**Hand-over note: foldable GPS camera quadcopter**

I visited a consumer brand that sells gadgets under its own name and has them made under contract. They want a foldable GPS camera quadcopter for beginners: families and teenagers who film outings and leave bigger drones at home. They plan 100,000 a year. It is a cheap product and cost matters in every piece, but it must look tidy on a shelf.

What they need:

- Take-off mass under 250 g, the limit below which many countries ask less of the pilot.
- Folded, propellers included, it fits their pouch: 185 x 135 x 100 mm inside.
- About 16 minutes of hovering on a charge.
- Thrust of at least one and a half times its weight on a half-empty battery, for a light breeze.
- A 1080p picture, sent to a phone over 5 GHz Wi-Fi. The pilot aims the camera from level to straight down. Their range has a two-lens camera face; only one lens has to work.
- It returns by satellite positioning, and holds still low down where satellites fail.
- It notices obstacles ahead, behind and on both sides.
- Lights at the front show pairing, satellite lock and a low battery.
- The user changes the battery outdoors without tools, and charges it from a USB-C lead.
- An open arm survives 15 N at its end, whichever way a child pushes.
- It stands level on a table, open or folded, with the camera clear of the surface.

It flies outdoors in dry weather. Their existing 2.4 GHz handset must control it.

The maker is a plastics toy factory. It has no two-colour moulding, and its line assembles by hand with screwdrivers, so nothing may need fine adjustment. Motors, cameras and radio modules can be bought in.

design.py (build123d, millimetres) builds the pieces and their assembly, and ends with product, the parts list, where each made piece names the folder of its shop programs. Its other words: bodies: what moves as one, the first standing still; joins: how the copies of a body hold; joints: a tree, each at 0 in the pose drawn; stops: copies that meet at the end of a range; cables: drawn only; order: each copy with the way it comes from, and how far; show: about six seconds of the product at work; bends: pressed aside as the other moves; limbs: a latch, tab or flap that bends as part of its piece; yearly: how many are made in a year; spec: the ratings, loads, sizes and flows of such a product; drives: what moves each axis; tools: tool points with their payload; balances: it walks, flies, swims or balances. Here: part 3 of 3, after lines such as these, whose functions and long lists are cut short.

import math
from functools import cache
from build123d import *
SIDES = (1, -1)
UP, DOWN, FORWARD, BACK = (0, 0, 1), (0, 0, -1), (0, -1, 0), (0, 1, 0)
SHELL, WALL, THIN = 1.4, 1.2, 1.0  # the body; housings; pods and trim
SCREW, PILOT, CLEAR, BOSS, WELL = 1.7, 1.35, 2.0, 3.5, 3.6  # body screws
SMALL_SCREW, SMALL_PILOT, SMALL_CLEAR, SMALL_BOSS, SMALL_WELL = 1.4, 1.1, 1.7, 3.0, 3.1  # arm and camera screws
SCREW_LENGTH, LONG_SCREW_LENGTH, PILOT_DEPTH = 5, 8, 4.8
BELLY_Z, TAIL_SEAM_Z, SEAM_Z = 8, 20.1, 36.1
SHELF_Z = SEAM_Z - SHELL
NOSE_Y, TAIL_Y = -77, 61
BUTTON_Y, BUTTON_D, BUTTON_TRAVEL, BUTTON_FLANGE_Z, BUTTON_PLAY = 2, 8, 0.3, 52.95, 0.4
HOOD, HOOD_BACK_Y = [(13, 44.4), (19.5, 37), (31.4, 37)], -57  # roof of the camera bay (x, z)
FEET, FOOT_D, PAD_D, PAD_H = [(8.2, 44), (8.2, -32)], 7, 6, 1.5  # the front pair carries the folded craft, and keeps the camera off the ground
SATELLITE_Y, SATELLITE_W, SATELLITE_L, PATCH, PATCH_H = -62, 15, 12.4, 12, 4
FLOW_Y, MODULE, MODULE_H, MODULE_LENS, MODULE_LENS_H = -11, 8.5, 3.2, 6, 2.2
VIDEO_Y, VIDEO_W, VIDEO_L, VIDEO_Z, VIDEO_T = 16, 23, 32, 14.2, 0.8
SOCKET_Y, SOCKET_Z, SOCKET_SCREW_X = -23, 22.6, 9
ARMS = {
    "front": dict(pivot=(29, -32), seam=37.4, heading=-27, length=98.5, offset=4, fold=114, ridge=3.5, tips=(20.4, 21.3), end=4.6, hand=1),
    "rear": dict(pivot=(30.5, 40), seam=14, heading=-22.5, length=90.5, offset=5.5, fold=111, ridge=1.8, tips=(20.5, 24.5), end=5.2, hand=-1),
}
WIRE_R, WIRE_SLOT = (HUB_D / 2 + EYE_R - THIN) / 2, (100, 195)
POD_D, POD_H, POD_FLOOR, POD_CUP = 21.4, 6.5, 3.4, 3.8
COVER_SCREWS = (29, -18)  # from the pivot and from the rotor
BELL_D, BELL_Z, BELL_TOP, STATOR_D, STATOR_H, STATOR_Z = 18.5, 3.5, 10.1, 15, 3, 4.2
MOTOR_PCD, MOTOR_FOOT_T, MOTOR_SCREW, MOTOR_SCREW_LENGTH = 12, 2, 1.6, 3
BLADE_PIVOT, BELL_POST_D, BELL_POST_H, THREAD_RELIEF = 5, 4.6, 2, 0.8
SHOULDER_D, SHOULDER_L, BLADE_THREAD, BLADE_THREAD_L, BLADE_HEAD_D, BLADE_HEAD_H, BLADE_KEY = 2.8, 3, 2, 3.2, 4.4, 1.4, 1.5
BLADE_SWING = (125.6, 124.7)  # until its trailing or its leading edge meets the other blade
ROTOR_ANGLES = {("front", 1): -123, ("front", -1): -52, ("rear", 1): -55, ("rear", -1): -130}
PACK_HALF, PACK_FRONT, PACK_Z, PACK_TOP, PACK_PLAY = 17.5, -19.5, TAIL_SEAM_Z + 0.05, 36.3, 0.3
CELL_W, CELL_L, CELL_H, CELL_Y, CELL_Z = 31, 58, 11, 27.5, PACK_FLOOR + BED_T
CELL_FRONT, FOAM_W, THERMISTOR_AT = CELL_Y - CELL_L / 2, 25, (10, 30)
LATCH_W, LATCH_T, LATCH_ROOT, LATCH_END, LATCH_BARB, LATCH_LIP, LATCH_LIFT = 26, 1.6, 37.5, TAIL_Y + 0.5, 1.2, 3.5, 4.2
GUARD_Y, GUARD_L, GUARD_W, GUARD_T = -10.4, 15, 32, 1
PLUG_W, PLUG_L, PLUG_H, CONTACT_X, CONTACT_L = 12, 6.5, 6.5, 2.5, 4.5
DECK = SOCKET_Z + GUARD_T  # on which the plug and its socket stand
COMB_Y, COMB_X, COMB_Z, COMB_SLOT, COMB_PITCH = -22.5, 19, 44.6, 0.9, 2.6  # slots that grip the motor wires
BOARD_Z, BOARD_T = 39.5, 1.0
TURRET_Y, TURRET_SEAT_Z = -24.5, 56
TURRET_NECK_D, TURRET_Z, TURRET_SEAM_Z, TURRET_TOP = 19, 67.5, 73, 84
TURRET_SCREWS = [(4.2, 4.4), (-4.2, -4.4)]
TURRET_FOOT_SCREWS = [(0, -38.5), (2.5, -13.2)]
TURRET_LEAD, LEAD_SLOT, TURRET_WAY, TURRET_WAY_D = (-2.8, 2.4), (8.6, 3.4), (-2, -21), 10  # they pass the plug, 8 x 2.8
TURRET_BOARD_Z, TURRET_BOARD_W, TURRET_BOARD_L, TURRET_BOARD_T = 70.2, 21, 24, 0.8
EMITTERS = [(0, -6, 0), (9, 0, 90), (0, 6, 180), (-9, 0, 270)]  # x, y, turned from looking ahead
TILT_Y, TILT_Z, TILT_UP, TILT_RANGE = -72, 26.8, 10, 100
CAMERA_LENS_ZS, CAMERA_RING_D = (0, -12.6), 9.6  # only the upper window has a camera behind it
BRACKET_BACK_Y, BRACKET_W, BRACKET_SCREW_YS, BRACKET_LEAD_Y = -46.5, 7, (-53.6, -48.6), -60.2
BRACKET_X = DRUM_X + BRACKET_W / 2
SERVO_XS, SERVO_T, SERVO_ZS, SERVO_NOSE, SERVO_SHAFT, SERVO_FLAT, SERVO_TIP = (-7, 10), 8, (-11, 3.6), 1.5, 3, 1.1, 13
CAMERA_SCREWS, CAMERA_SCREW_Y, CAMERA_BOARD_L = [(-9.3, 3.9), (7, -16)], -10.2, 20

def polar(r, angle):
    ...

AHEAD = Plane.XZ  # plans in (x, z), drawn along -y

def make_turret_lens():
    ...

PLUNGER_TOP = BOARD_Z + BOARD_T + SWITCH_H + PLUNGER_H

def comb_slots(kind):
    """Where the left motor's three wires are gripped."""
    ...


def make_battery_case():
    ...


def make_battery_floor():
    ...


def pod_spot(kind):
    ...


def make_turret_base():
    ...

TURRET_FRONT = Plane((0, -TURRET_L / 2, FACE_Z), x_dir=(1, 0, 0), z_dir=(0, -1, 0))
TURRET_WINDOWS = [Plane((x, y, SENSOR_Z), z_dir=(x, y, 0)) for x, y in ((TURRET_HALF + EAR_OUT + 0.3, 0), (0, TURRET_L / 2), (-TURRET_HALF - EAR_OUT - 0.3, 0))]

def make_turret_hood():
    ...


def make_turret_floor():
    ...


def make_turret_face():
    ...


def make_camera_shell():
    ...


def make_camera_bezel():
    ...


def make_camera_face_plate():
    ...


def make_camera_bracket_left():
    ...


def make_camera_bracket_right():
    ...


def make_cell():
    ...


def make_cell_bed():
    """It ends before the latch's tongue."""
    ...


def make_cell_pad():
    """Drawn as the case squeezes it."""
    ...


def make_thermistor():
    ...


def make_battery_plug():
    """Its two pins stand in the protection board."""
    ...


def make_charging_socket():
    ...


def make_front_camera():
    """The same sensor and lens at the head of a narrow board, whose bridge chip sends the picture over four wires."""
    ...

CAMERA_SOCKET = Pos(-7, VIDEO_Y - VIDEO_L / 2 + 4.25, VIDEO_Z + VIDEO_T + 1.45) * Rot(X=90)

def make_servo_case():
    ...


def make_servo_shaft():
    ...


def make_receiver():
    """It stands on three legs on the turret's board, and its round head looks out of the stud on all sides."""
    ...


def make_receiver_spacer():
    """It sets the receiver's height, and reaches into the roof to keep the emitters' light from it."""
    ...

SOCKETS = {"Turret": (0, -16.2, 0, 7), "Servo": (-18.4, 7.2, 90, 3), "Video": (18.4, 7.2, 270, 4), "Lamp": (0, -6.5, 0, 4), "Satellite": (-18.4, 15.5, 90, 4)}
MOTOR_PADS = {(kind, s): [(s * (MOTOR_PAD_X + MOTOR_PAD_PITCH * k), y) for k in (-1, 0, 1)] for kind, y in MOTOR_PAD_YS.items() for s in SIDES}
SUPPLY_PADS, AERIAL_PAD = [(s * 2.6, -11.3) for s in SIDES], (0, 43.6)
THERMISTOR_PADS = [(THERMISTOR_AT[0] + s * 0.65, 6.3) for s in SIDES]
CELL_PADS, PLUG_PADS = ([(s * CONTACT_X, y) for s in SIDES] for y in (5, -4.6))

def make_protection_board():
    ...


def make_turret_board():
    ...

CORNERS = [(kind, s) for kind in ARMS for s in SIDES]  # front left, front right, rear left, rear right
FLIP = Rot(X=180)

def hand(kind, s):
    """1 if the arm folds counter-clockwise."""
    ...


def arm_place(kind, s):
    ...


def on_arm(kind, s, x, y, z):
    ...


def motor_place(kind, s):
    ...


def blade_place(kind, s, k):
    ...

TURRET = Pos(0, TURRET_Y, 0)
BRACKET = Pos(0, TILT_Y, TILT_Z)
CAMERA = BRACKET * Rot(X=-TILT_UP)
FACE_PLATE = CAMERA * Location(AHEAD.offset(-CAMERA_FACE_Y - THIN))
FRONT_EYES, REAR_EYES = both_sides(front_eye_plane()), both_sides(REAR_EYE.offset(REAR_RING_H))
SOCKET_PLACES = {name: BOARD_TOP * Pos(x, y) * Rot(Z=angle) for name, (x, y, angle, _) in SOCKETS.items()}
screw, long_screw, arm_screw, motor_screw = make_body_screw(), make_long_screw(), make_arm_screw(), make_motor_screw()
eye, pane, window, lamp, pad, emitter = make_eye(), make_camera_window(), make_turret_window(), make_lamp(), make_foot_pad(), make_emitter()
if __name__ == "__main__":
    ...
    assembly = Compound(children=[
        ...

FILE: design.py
        *[Pos(s * SOCKET_SCREW_X, SOCKET_Y, DECK) * screw for s in SIDES],  # Socket screw
        Location() * make_battery_floor(),  # Battery floor-1
        Location() * make_battery_case(),  # Battery case-1
        Location() * make_cell(),  # Battery cell-1
        Location() * make_cell_bed(),  # Cell bed-1
        Location() * make_cell_pad(),  # Cell pad-1
        Location() * make_thermistor(),  # Cell thermistor-1
        Pos(0, GUARD_Y, SOCKET_Z) * make_protection_board(),  # Protection board-1
        Location() * make_battery_plug(),  # Battery plug-1
        Location() * make_charging_socket(),  # Charging socket-1
        TURRET * make_turret_base(),  # Turret base-1
        TURRET * make_turret_floor(),  # Turret floor-1
        TURRET * make_turret_hood(),  # Turret hood-1
        TURRET * Location(TURRET_FRONT) * make_turret_face(),  # Turret face-1
        *[TURRET * Location(at) * window for at in TURRET_WINDOWS],  # Turret window
        TURRET * Pos(Z=TURRET_BOARD_Z) * make_turret_board(),  # Turret board-1
        TURRET * make_receiver_spacer(),  # Receiver spacer-1
        TURRET * make_receiver(),  # Infrared receiver-1
        *[TURRET * Pos(x, y) * Rot(Z=angle) * emitter for x, y, angle in EMITTERS],  # Infrared emitter
        *[TURRET * Pos(*spot, TURRET_Z - THIN) * FLIP * long_screw for spot in TURRET_SCREWS],  # Turret head screw
        *[Pos(*spot, TURRET_SEAT_Z - SHELL) * FLIP * screw for spot in TURRET_FOOT_SCREWS],  # Turret base screw
        TURRET * Location(TURRET_FRONT.offset(WALL)) * make_turret_lens(),  # Turret lens-1
        BRACKET * make_camera_bracket_left(),  # Camera bracket left-1
        BRACKET * make_camera_bracket_right(),  # Camera bracket right-1
        *[Pos(s * BRACKET_X, y, SEAM_Z) * screw for s in SIDES for y in BRACKET_SCREW_YS],  # Bracket screw
        CAMERA * make_camera_shell(),  # Camera shell-1
        CAMERA * make_camera_bezel(),  # Camera bezel-1
        *[CAMERA * Location(AHEAD) * Pos(*spot, -CAMERA_SCREW_Y) * arm_screw for spot in CAMERA_SCREWS],  # Camera screw
        FACE_PLATE * make_camera_face_plate(),  # Camera face plate-1
        *[FACE_PLATE * Pos(0, z, THIN - 0.1) * pane for z in CAMERA_LENS_ZS],  # Camera window
        FACE_PLATE * Pos(0, CAMERA_LENS_ZS[0], -WALL) * make_front_camera(),  # Front camera-1
        CAMERA * make_servo_case(),  # Servo case-1
        BRACKET * make_servo_shaft(),  # Servo shaft-1
    ])


ABS_WHITE, ABS_BLACK = "#e6e4df plastic", "#2c2c2c plastic"
MOTOR = "brushless outrunner motor 1503, 4000 rpm/V, 3.7 V 17 W, 9N12P, sensorless"
SERVO = "micro servo 2 g, 3.7 V, 0.02 N m, plastic gears 250:1, with potentiometer"
SWITCH = "tactile switch 6 x 6 x 7, 1.6 N, with return spring"
NAMES = {("front", 1): "front left", ("front", -1): "front right", ("rear", 1): "rear left", ("rear", -1): "rear right"}


def made(name, material, finish, **more):
    return {name: {"folder": name.lower().replace(" ", "_"), "material": material, "finish": finish, **more}}


def bought(name, what, material, finish, grams, **more):
    return {name: {"bought": what, "material": material, "finish": finish, "grams": grams, **more}}


def tapped(d, pitch, spots, z0, z1):
    return [{"male": False, "d": d, "pitch": pitch, "from": [*spot, z0], "to": [*spot, z1]} for spot in spots]


pieces = {}
for name in ("Lower shell", "Upper shell", "Back panel", "Power button", "Board tray", "Front arm left", "Front arm right", "Rear arm left", "Rear arm right",
             "Front leg left", "Front leg right", "Rear cover left", "Rear cover right"):
    pieces |= made(name, "ABS", ABS_WHITE)
for name in ("Fascia", "Turret base", "Turret floor", "Turret hood", "Turret face", "Camera bracket left", "Camera bracket right", "Camera face plate", "Battery case", "Battery floor"):
    pieces |= made(name, "ABS", ABS_BLACK)
for name in ("Pivot screw", "Nose screw", "Video screw", "Socket screw", "Turret base screw", "Bracket screw"):
    pieces[name] = {"bought": f"TAPPING {SCREW}x{SCREW_LENGTH}"}
for name in ("Board screw", "Turret head screw"):
    pieces[name] = {"bought": f"TAPPING {SCREW}x{LONG_SCREW_LENGTH}"}
for name in ("Arm screw", "Pod screw", "Camera screw"):
    pieces[name] = {"bought": f"TAPPING {SMALL_SCREW}x{SCREW_LENGTH}"}
for name, (*_, ways) in SOCKETS.items():
    pieces |= bought(f"{name} socket", f"JST SH socket BM0{ways}B-SRSS-TB, {ways} ways, 1 A", "PA6", "#efe6cf plastic", 0.1)
    pieces |= bought(f"{name} plug", f"JST SH keyed plug SHR-0{ways}V-S, {ways} ways, 1 A", "PA6", "white plastic", 0.05)
pieces |= {
    **made("Camera shell", "ABS", "#6a6a68 plastic"), **made("Camera bezel", "ABS", "#8d8d8b plastic"),
    **made("Eye", "PC", "#34393e plastic"), **made("Camera window", "PC", "clear"),  # the eyes' smoke tint looks black over a dark body, and passes a third of the lamps' light
    **made("Turret lens", "PC", "#1c1f22 plastic"), **made("Turret window", "PC", "#1c1f22 plastic"),  # this tint passes only infrared
    **made("Detent spring", "acetal (POM)", "white plastic", flexible=True),
    **made("Propeller blade A", "PA6-GF30", "#5b5c5c plastic"), **made("Propeller blade B", "PA6-GF30", "#5b5c5c plastic"),
    **made("Blade screw", "cold-heading steel C10C", "blackened steel", threads=[{"male": True, "d": BLADE_THREAD, "pitch": 0.4, "from": [0, 0, -0.4], "to": [0, 0, -BLADE_THREAD_L]}]),
    **made("Main board", "FR4", "blue paint"), **made("Turret board", "FR4", "green paint"), **made("Protection board", "FR4", "green paint"),
    "Motor screw": {"bought": f"ISO7045 M{MOTOR_SCREW}x{MOTOR_SCREW_LENGTH}"},  # with a dry locking patch, which does not craze ABS
    "Foot pad": {"bought": f"FOOT {PAD_D}x{PAD_H}"},
    **bought("Motor foot", MOTOR, "aluminium 6061-T6", "aluminium", 0.7, threads=tapped(MOTOR_SCREW, 0.35, [polar(MOTOR_PCD / 2, 120 * k) for k in range(3)], 0, MOTOR_FOOT_T)),
    **bought("Motor stator", MOTOR, "electrical steel M270-35A", "blackened steel", 1.8),
    **bought("Motor winding", MOTOR, "copper", "copper", 1.6),
    **bought("Motor bearing", MOTOR, "bearing steel 100Cr6", "steel", 0.15),
    **bought("Motor bell", MOTOR, "mild steel S235", "chrome", 3.0, threads=tapped(BLADE_THREAD, 0.4, [(s * BLADE_PIVOT, 0) for s in SIDES], BELL_TOP + BELL_POST_H - THREAD_RELIEF, BELL_TOP - 1.2)),
    **bought("Motor magnets", MOTOR, "neodymium", "nickel", 1.2),
    **bought("Servo case", SERVO, "ABS", "#24458c plastic", 2.0), **bought("Servo shaft", SERVO, "acetal (POM)", "white plastic", 0.1),
    **bought("Switch body", SWITCH, "PA6", "black plastic", 0.25), **bought("Switch plunger", SWITCH, "PA6", "black plastic", 0.05),
    **bought("Battery cell", "lithium polymer pouch cell 3.7 V 2.2 Ah 8.1 Wh, 10 C", "lithium polymer", "aluminium", 43),
    **bought("Cell bed", "double-sided PE foam tape 25 x 2, cut to length", "foam", "grey foam", 0.2),
    **bought("Cell pad", "double-sided PE foam tape 25 x 1, cut to length", "foam", "grey foam", 0.15),
    **bought("Cell thermistor", "NTC thermistor 100k B4100 on two insulated leads", "epoxy", "black plastic", 0.05),
    **bought("Camera plug", "JST SH keyed plug SHR-04V-S, 4 ways, 1 A", "PA6", "white plastic", 0.05),
    **bought("Charging socket", "USB-C receptacle GCT USB4125, 6 ways, 5 V 3 A", "stainless steel 304", "steel", 0.5),
    **bought("Battery plug", "two-pole blade battery plug 30 A, 5 mm pitch", "PA6", "black plastic", 1.0),
    **bought("Battery socket", "two-pole blade battery socket 30 A, 5 mm pitch", "PA6", "black plastic", 1.5),
    **bought("Video module", "5 GHz Wi-Fi video and optical flow module, 3.7 V 1.5 W", "FR4", "green paint", 4),
    **bought("Satellite receiver", "GPS receiver module with 12 mm patch aerial and compass, 3.7 V 0.1 W", "FR4", "#c9b79a plastic", 3.5),
    **bought("Front camera", "USB camera module 1080p with MJPEG bridge, 8.5 x 20, four-wire lead, 3.3 V 0.4 W", "PC", "black plastic", 1.1),
    **bought("Flow camera", "CMOS camera module VGA, 8.5 x 8.5, 2.8 V 0.1 W", "PC", "black plastic", 0.6),
    **bought("Lamp", "white LED lamp disc 7.4 mm, 3 V 15 mA", "FR4", "white plastic", 0.15),
    **bought("Infrared emitter", "infrared LED 3 mm, 940 nm, 50 degree beam, 1.35 V 100 mA", "epoxy", "#1c1f22 plastic", 0.15),
    **bought("Receiver spacer", "LED spacer 3.8 x 11.9, three holes at 1.27", "PA6", "black plastic", 0.15),
    **bought("Infrared receiver", "infrared receiver module, 3 mm round head, wide angle, 38 kHz, 3 V 1 mA", "epoxy", "#1c1f22 plastic", 0.15),
}


def copies(name, count, group=0):
    return [f"{name}-{group * count + k}" for k in range(1, count + 1)]


def put(names, way=None, travel=20):
    step = {"put": [names] if isinstance(names, str) else names}
    return step | {"from": list(way), "travel": travel} if way else step


def group(name, *steps):
    return {"group": name, "steps": list(steps)}


def spot(place):
    return [round(v, 3) for v in place.position]


def facing(place):
    return [round(v, 4) for v in place.z_axis.direction]

def lead(d, colours, *points):
    """Cores that lie side by side, through points (body, place), or (body, place, direction); they run smoothly from each to the next."""
    at = [Vector(p[1].position if isinstance(p[1], Location) else p[1]) for p in points]
    runs = [(b - a).normalized() for a, b in zip(at, at[1:])]
    ways = [(Vector(p[2]) if len(p) > 2 else a + b).normalized() for p, a, b in zip(points, runs[:1] + runs, runs + runs[-1:])]
    sides = [Plane((0, 0, 0), z_dir=ways[0]).x_dir]
    for before, way in zip(ways, ways[1:]):
        sides.append((sides[-1] - (before + way) * (sides[-1].dot(way) / (1 + before.dot(way)))).normalized())
    spread = d / 2 / math.sin(math.pi / len(colours)) if len(colours) > 1 else 0
    cores = []
    for k, colour in enumerate(colours):
        u, v = polar(spread, 360 * k / len(colours))
        through = [[p[0], [round(c, 2) for c in q + side * u + way.cross(side) * v], [round(c, 3) for c in way]] for p, q, way, side in zip(points, at, ways, sides)]
        cores.append({"d": d, "finish": f"{colour} rubber", "through": through})
    return cores


def on_frame(*places):
    return [("frame", place) for place in places]


STOW_SPREAD = {"front": 8, "rear": 12}  # the folded blades lie back along the arm, so far outward
bodies, joints, stops, bends, drives, cables, arm_steps, stowed = {"frame": []}, [], [], [], [], [], [], {}

for n, (kind, s) in enumerate(CORNERS):
    name, side, turn = NAMES[kind, s], NAMES[kind, s].split()[1], hand(kind, s)
    arm, cover = f"{kind.title()} arm {side}-1", f"Front leg {side}-1" if kind == "front" else f"Rear cover {side}-1"
    fixed = [f"Motor foot-{n + 1}", f"Motor stator-{n + 1}", f"Motor winding-{n + 1}", *copies("Motor bearing", 2, n)]
    turning, screws = [f"Motor bell-{n + 1}", f"Motor magnets-{n + 1}"], [*copies("Arm screw", 2, n), f"Pod screw-{n + 1}"]
    bodies[f"{name} arm"] = [arm, cover, *fixed, *screws, *copies("Motor screw", 3, n)]
    bodies[f"{name} rotor"] = [*turning, *copies("Blade screw", 2, n)]
    across = (arm_place(kind, s).orientation.Z + 90 - ROTOR_ANGLES[kind, s] + 90) % 180 - 90  # sets the blades' pivots across the arm
    stowed[kind, s] = {f"{name} rotor": round(across, 1)}
    joints.append({"name": f"{name} rotor", "type": "hinge", "on": f"{name} arm", "moves": f"{name} rotor", "at": spot(motor_place(kind, s) * Pos(Z=BELL_Z)), "axis": list(UP)})
    blades, swing = copies("Propeller blade A" if turn > 0 else "Propeller blade B", 2, n // 2), sorted((turn * BLADE_SWING[0], -turn * BLADE_SWING[1]))
    for k, blade in enumerate(blades):
        bodies[f"{name} blade {k + 1}"] = [blade]
        joints.append({"name": f"{name} blade {k + 1}", "type": "hinge", "on": f"{name} rotor", "moves": f"{name} blade {k + 1}", "at": spot(blade_place(kind, s, k)), "axis": list(UP), "range": swing, "holds_by": "load"})  # spinning flings it straight
        stops += [{"joint": f"{name} blade {k + 1}", "at": at, "between": [blade, blades[1 - k]]} for at in swing]
        back = arm_place(kind, s).orientation.Z + 180 + turn * STOW_SPREAD[kind]
        stowed[kind, s][f"{name} blade {k + 1}"] = round((back - ROTOR_ANGLES[kind, s] - across - 180 * k + 180) % 360 - 180, 1)
    # 1503 motor of 0.18 ohm on a 138 mm propeller: 5.7 mN m at 6,200 rpm in hover. With 44 milliohm in cell, guard and wires, a cell at 3.7 V
    # gives 8,250 rpm and 1.77 times the weight in thrust; on a full cell the controller holds the motors to 5 A, which is 11 mN m and twice the weight
    drives.append({"joint": f"{name} rotor", "by": [fixed[1], turning[0]], "rated": 0.007, "peak": 0.011, "speed": 9000 * 6, "brake": False})
    bends.append([f"Detent spring-{n + 1}", arm])
    stops += [{"joint": f"{name} arm", "at": at, "between": [arm, "Upper shell-1" if kind == "front" else "Lower shell-1"]} for at in (0, ARMS[kind]["fold"])]
    arm_steps += [group(f"{name} arm", put(arm), put(fixed + turning, UP), put(copies("Motor screw", 3, n), DOWN), put(cover, DOWN), put(screws, DOWN)), put(f"@{name} arm", UP, 40)]
    # Three phase wires: along the arm, round the hub, up through the eye, in a slack loop to the comb, and to the board
    x, y = pod_spot(kind)
    for k, colour in enumerate(("red", "black", "blue")):
        stack, beside = 0.7 + 1.05 * k, 1.1 * (k - 1)
        run = [(x - 4.8, y + beside, STATOR_Z + POD_FLOOR - 0.9), (x - 7.2, y + beside, 4.3), (x - 11, y + beside, 2.9), (x - 14.5, y + 1.4 + beside * 0.6, 2.3 + beside * 0.6), (x + COVER_SCREWS[1], y + 2.3, stack + 0.85),
               (x - 23, y + 2.4, stack + 0.85), (COVER_SCREWS[0], y + 2.5, stack + 0.9), (22, y + 2.3, stack + 0.4), (11, y + 2.3, stack), (7, y / 4 - 0.6, stack)]
        run += [(*polar(WIRE_R + 0.1 * (angle < 30), angle), stack + 0.064 * max(angle - 78 - 7 * (2 - k), 0)) for angle in range(10, 191, 30)]
        (pad_x, pad_y), (slot_x, slot_y) = MOTOR_PADS[kind, s][k], comb_slots(kind)[k]
        loop = [(s * (20 + k / 2), -39 + k / 2, 46.5 + k), (s * (14 + k), -37 + k, 46.8 + k), (pad_x, -29, 45.4)] if kind == "front" else [(s * (23 - k), 44, 27), (s * 22.6, slot_y + 1, 35), (s * 22.9, slot_y, 41.4)]
        comb = ("frame", (s * slot_x, slot_y, COMB_Z), BACK if kind == "front" else (-s, 0, 0))
        cables += lead(1, [colour], *((f"{name} arm", on_arm(kind, s, *p)) for p in run), *on_frame(*loop), comb, ("frame", (pad_x, pad_y, BOARD_Z + BOARD_T), DOWN))

for n, (kind, s) in enumerate(CORNERS):
    name = NAMES[kind, s]
    first = stowed["rear", s] | (stowed[kind, s] | {f"{NAMES['rear', s]} arm": ARMS["rear"]["fold"]} if kind == "front" else {})  # the rear arm folds first
    joints.insert(n, {"name": f"{name} arm", "type": "hinge", "on": "frame", "moves": f"{name} arm", "at": spot(arm_place(kind, s)), "axis": [0, 0, hand(kind, s)],
                      "range": [0, ARMS[kind]["fold"]], "after": first, "holds_by": bends[n], "lifted": True})  # the detent clicks in at the two ends only

bodies |= {
    "camera": ["Camera shell-1", "Camera bezel-1", "Camera face plate-1", *copies("Camera window", 2), *copies("Camera screw", 2), "Front camera-1", "Servo case-1"],
    "battery": ["Battery floor-1", "Battery case-1", "Battery cell-1", "Cell bed-1", "Cell pad-1", "Cell thermistor-1", "Protection board-1", "Battery plug-1", "Charging socket-1"],
    "button": ["Power button-1", "Switch plunger-1"],
}
joints += [
    {"name": "camera tilt", "type": "hinge", "on": "frame", "moves": "camera", "at": spot(BRACKET), "axis": [1, 0, 0], "range": [0, TILT_RANGE]},
    {"name": "battery", "type": "slide", "on": "frame", "moves": "battery", "at": [0, CELL_Y, CELL_Z], "axis": list(BACK), "range": [0, TAIL_Y - PACK_FRONT + 5], "comes_out": True,
     "after": {"battery latch": LATCH_LIFT}, "holds_by": ["Battery floor-1", "Lower shell-1"]},
    {"name": "power button", "type": "slide", "on": "frame", "moves": "button", "at": [0, BUTTON_Y, PLUNGER_TOP], "axis": list(DOWN), "range": [0, BUTTON_TRAVEL], "holds_by": ["Switch body-1", "Switch plunger-1"]},
]
stops += [
    {"joint": "battery", "at": 0, "between": ["Battery floor-1", "Lower shell-1"]},
    {"joint": "power button", "at": BUTTON_TRAVEL, "between": ["Switch plunger-1", "Switch body-1"]},  # its return ends inside the switch
]
drives.append({"joint": "camera tilt", "by": ["Servo shaft-1", "Servo case-1"], "rated": 0.01, "peak": 0.02, "speed": 60, "brake": False})
joins = [
    *([name, "Fascia-1", "glue"] for name in copies("Eye", 2)), *([name, "Upper shell-1", "glue"] for name in ("Eye-3", "Eye-4", "Back panel-1")),
    *([f"Lamp-{k}", f"Eye-{k}", "glue"] for k in (1, 2)), *([name, "Lower shell-1", "glue"] for name in ("Flow camera-1", "Satellite receiver-1", *copies("Foot pad", 4))),
    ["Switch body-1", "Main board-1", "solder"], ["Power button-1", "Switch plunger-1", "press"],
    *([f"{name} socket-1", "Main board-1", "solder"] for name in SOCKETS), *([f"{name} plug-1", f"{name} socket-1", "press"] for name in SOCKETS),
    ["Battery case-1", "Battery floor-1", "weld"], ["Cell bed-1", "Battery floor-1", "glue"], ["Cell pad-1", "Battery case-1", "glue"], ["Protection board-1", "Battery floor-1", "glue"],
    *([name, "Battery cell-1", "glue"] for name in ("Cell bed-1", "Cell pad-1", "Cell thermistor-1")), ["Camera plug-1", "Video module-1", "press"],
    *([name, "Protection board-1", "solder"] for name in ("Battery plug-1", "Charging socket-1")),
    *([name, "Turret hood-1", "glue"] for name in ("Turret face-1", *copies("Turret window", 3))), ["Turret lens-1", "Turret face-1", "glue"],
    *([name, "Turret board-1", "solder"] for name in ("Infrared receiver-1", *copies("Infrared emitter", 4))),
    ["Camera face plate-1", "Camera bezel-1", "glue"], ["Front camera-1", "Camera bezel-1", "glue"],
    *([name, "Camera face plate-1", "glue"] for name in copies("Camera window", 2)), ["Servo shaft-1", "Camera bracket left-1", "press"],
]

LOOKS = facing(FACE_PLATE)
order = [
    put("Lower shell-1"), put(copies("Foot pad", 4), DOWN), put("Flow camera-1", UP, 35), put("Video module-1", UP, 35), put(copies("Video screw", 2), UP, 35),
    put("Battery socket-1", UP, 30), put(copies("Socket screw", 2), UP, 30), *arm_steps, put(copies("Detent spring", 4), UP, 30),
    group("camera face", put("Camera bezel-1"), put("Front camera-1", [-v for v in LOOKS])),
    group("camera", put("Camera shell-1"), put(["Servo case-1", "Servo shaft-1"], LOOKS, 25), put("@camera face", LOOKS), put(copies("Camera screw", 2), LOOKS),
          put("Camera face plate-1", LOOKS), put(copies("Camera window", 2), LOOKS), put("Camera bracket left-1", (1, 0, 0)), put("Camera bracket right-1", (-1, 0, 0))),
    put("@camera", DOWN, 40), put(copies("Bracket screw", 4), UP), {"put": ["Camera plug-1"], "path": [[0, -5, 0], [0, 0, 30]]},
    group("fascia", put("Fascia-1"), *(put(f"Eye-{k + 1}", facing(at)) for k, at in enumerate(FRONT_EYES)), *(put(f"Lamp-{k + 1}", [-v for v in facing(at)], 8) for k, at in enumerate(FRONT_EYES))),
    put("@fascia", UP), put("Satellite receiver-1", UP), put("Board tray-1", UP),
    group("main board", put("Main board-1"), put([f"{name} socket-1" for name in SOCKETS], UP), put(["Switch body-1", "Switch plunger-1"], UP), put("Power button-1", UP)),
    put("@main board", UP), put(copies("Board screw", 4), UP), put([f"{name} plug-1" for name in SOCKETS if name != "Turret"], UP),
    group("turret board", put("Turret board-1"), put("Receiver spacer-1", UP), put(["Infrared receiver-1", *copies("Infrared emitter", 4)], UP)),
    group("turret", put("Turret hood-1"), put("Turret face-1", FORWARD), put("Turret lens-1", FORWARD), *(put(f"Turret window-{k + 1}", at.z_dir) for k, at in enumerate(TURRET_WINDOWS)),
          put("@turret board", DOWN, 25), put("Turret floor-1", DOWN), put("Turret base-1", DOWN), put(copies("Turret head screw", 2), DOWN)),
    group("upper shell", put("Upper shell-1"), put("Back panel-1", UP), *(put(f"Eye-{k + 3}", facing(at)) for k, at in enumerate(REAR_EYES)), put("@turret", UP), put(copies("Turret base screw", 2), DOWN, 30)),
    put("Turret plug-1", UP),  # on its long lead, while the upper shell is held over the body
    put("@upper shell", UP, 45), put(copies("Pivot screw", 4) + copies("Nose screw", 2), DOWN, 45),
    put(copies("Propeller blade A", 4) + copies("Propeller blade B", 4), UP), put(copies("Blade screw", 8), UP),
    group("protection board", put("Protection board-1"), put(["Battery plug-1", "Charging socket-1"], UP)),
    group("battery", put("Battery floor-1"), put("Cell bed-1", UP), put("Battery cell-1", UP), put("@protection board", UP), put("Cell thermistor-1", FORWARD),
          put("Cell pad-1", UP), put("Battery case-1", UP)),
    put("@battery", BACK, 90),
]

# Rails
#   VBAT, 3.7 V, 7 A in hover and 21 A at peak: cell, 25 A fuse and a guard that trips above 27 A on the protection board, blade connector, two AWG 20 wires, the main board's planes.
#   VBUS, 5 V, 1 A: the pack's USB-C socket and the step-down charger on its protection board, which lights a lamp and stops by a thermistor on the cell.
#   +3V3, 0.03 A: a regulator on the main board that is always on; the four motor controllers, which sleep on under 1 uA each until the controller resets them.
#   +3V0, 0.2 A: a regulator on the main board that the power button starts; controller, sensors, radio and turret.
#   VAUX, 3.7 V, 0.9 A: VBAT behind the transistor that the power button latches and a 1.5 A fuse; video module, servo, lamps and satellite receiver.
# Each motor (5 A at peak): a three-phase bridge on the main board and three thin-walled AWG 24 wires. It is commutated from its back EMF.
# Tilt servo: a controller pin and a three-core lead through the right trunnion. Front camera: a four-core USB lead beside it, to the video module. Flow camera: a ribbon to the same.
# Video module and satellite receiver: a four-core lead each (supply and serial line). Turret: a seven-core lead (supply, four emitters, the echo), 110 long, with a loop in the nose.
# Lamps: a transistor and two wires each; they blink for pairing, satellite lock and a low battery.
# The stop is on the handset: the controller then shuts all four bridges. The power button does the same.
PLUG_TOPS = {name: Vector(spot(place)) + (0, 0, 6) for name, place in SOCKET_PLACES.items()}
VIDEO_IN = Vector(0, VIDEO_Y - VIDEO_L / 2, VIDEO_Z + 2.3)
SERIAL = ("red", "black", "yellow", "green")


def through_trunnion(z):
    """Out of the camera, along the right bracket and up through the roof of its bay; the two leads lie side by side."""
    return [("camera", CAMERA * Pos(-13, 0, z), (-1, 0, 0)), ("frame", (-19.5, TILT_Y, TILT_Z + z), (-1, 0, 0)), ("frame", (-22.8, TILT_Y + 4.5, TILT_Z + z), BACK),
            ("frame", (-BRACKET_X - 0.4, BRACKET_LEAD_Y - z, SHELF_Z - 1.5), UP), ("frame", (-BRACKET_X - 0.4, BRACKET_LEAD_Y - z, SEAM_Z + 3), UP)]


for s, colour, pad in zip(SIDES, ("red", "black"), SUPPLY_PADS):
    cables += lead(1.8, [colour], ("frame", (s * CONTACT_X, SOCKET_Y - 5, DECK + PLUG_H / 2), FORWARD), ("frame", (s * 3, -35, 33), UP), *on_frame((s * 4.2, -31, 44), (s * 5.5, -24, 49.6)),
                   ("frame", (s * 4.6, -18, 50.4), BACK), ("frame", (*pad, 43.5), DOWN), ("frame", (*pad, BOARD_Z + BOARD_T), DOWN))
    cables += lead(1.2, [colour], ("battery", (s * CONTACT_X, CELL_FRONT, 28.2), FORWARD), ("battery", (s * CONTACT_X, GUARD_Y + CELL_PADS[0][1], DECK), DOWN))
for x, y in THERMISTOR_PADS:
    cables += lead(0.4, ["black"], ("battery", (x, CELL_FRONT - 0.8, THERMISTOR_AT[1] - 1), (0, -1, -0.5)), ("battery", (x, GUARD_Y + y, DECK + 2.5), DOWN), ("battery", (x, GUARD_Y + y, DECK), DOWN))
for s, at in zip(SIDES, FRONT_EYES):
    cables += lead(0.6, ("red", "black"), ("frame", at * Pos(Z=-THIN - 0.8), [-v for v in facing(at)]),
                   *on_frame((s * 19, -59, 49), (s * 17.5, -46, 51.5), (s * 11, -30, 52), (s * 8, -16, 52), (s * 3.5, -9, 51)), ("frame", PLUG_TOPS["Lamp"] + (s, 0, 0), DOWN))
cables += [
    *lead(0.5, (*SERIAL, "blue", "white", "grey"), ("frame", TURRET * Pos(*TURRET_LEAD, TURRET_BOARD_Z), DOWN), ("frame", TURRET * Pos(*TURRET_LEAD, 57), DOWN),
          *on_frame((-2, -25.5, 52.4), (-0.5, -34, 50.6), (0, -40.5, 44), (0, -42, 34), (0, -41.5, 21), (0, -37, 15), (0, -32.5, 21), (0, -30.5, 32), (0, -28.5, 43), (0, -24, 48.8), (0, -18.8, 50)),
          ("frame", PLUG_TOPS["Turret"], DOWN)),
    *lead(0.55, ("brown", "red", "orange"), ("camera", CAMERA * Pos(SERVO_XS[0], 0, 0.7), (-1, 0, 0)), *through_trunnion(0.7),
          *on_frame((-20.5, -55, 45.5), (-15, -44, 49), (-13, -28, 50.5), (-13, -10, 50.5), (-15.5, 3, 50.3)), ("frame", PLUG_TOPS["Servo"], DOWN)),
    *lead(0.5, SERIAL, ("camera", CAMERA * Pos(-MODULE / 2, -5.6, 1.6), (-1, 0, 0)), ("camera", CAMERA * Pos(-8.6, -3.8, 0.7)), *through_trunnion(-0.7),  # over the end of the bezel's rib
          *on_frame((-20.5, -55, 43.6), (-17.5, -47, 42), (-14.5, -41, 36), (-9, -37, 24), (-5.2, -28, 17.5), (-5.5, -13, 17)), ("frame", CAMERA_SOCKET * Pos(Z=6), BACK)),
    *lead(0.6, SERIAL, ("frame", PLUG_TOPS["Video"], UP), *on_frame((15.5, 3, 50.3), (13, -12, 50.5), (10.5, -29, 49.5), (10, -38, 39), (8, -36, 24), (5, -26, 17), (4, -10, 17)), ("frame", VIDEO_IN + (3, 0, 0), BACK)),
    *lead(0.6, SERIAL, ("frame", (-4, SATELLITE_Y + SATELLITE_L / 2, HOOD[0][1] + SHELL + 0.9), BACK), *on_frame((-5.5, -45, 47), (-15, -29, 48.5), (-15, -10, 48), (-12.5, 4, 49), (-15, 12.5, 49.8)),
          ("frame", PLUG_TOPS["Satellite"], DOWN)),
    *lead(0.4, SERIAL, ("frame", (-2, FLOW_Y + 2, BELLY_Z + SHELL + MODULE_H + MODULE_LENS_H), (0, 1, 0.6)), ("frame", VIDEO_IN + (-2, 0, 0), BACK)),
    *lead(0.8, ["white"], ("frame", (*AERIAL_PAD, BOARD_Z + BOARD_T), UP), *on_frame((0, 41, 44), (0, 30, 46), (0, 16, 48))),  # 2.4 GHz aerial, a quarter wave with a free end
    *lead(0.8, ["grey"], ("frame", (3, VIDEO_Y + VIDEO_L / 2, VIDEO_Z + VIDEO_T / 2), BACK), *on_frame((3, 39, 14), (3, 45, 13.2))),  # Wi-Fi aerial, likewise
]

rotors = lambda turns: {f"{NAMES[corner]} rotor": -hand(*corner) * 360 * turns for corner in CORNERS}
folds = lambda kind, share: {f"{NAMES[kind, s]} arm": ARMS[kind]["fold"] * share for s in SIDES}
tucked = {joint: angle + rotors(8).get(joint, 0) for pose in stowed.values() for joint, angle in pose.items()}

product = {
    "name": "Folding camera quadcopter",
    "yearly": 100000,
    "pieces": pieces,
    "bodies": bodies,
    "joins": joins,
    "joints": joints,
    "stops": stops,
    "bends": bends,
    "limbs": [{"name": "battery latch", "of": "Battery floor-1", "box": [[-LATCH_W / 2 - 0.3, LATCH_ROOT, PACK_Z - LATCH_LIP - 0.5], [LATCH_W / 2 + 0.3, LATCH_END + 1, PACK_Z + LATCH_T + 0.2]],
               "at": [0, LATCH_ROOT, PACK_Z + LATCH_T / 2], "axis": [1, 0, 0], "range": [0, LATCH_LIFT]}],
    "drives": drives,
    "tools": [{"on": "Camera window-1", "at": spot(FACE_PLATE * Pos(0, CAMERA_LENS_ZS[0], THIN + 1)), "payload_kg": 0}],  # it carries nothing but its camera
    "balances": True,
    "cables": cables,
    "order": order,
    "show": [
        {"move": rotors(4) | {"camera tilt": TILT_RANGE}, "seconds": 1.7, "steady": True},
        {"move": rotors(8) | {"camera tilt": TILT_UP}, "seconds": 1.6, "steady": True},
        {"move": tucked, "seconds": 0.8},
        {"move": folds("rear", 1), "seconds": 1},
        {"move": folds("front", 1), "seconds": 1},
    ],
    "spec": {"grams": 225, "volts": 3.7, "watts": 25, "run_hours": 0.27, "use": "toy, outdoor"},
}
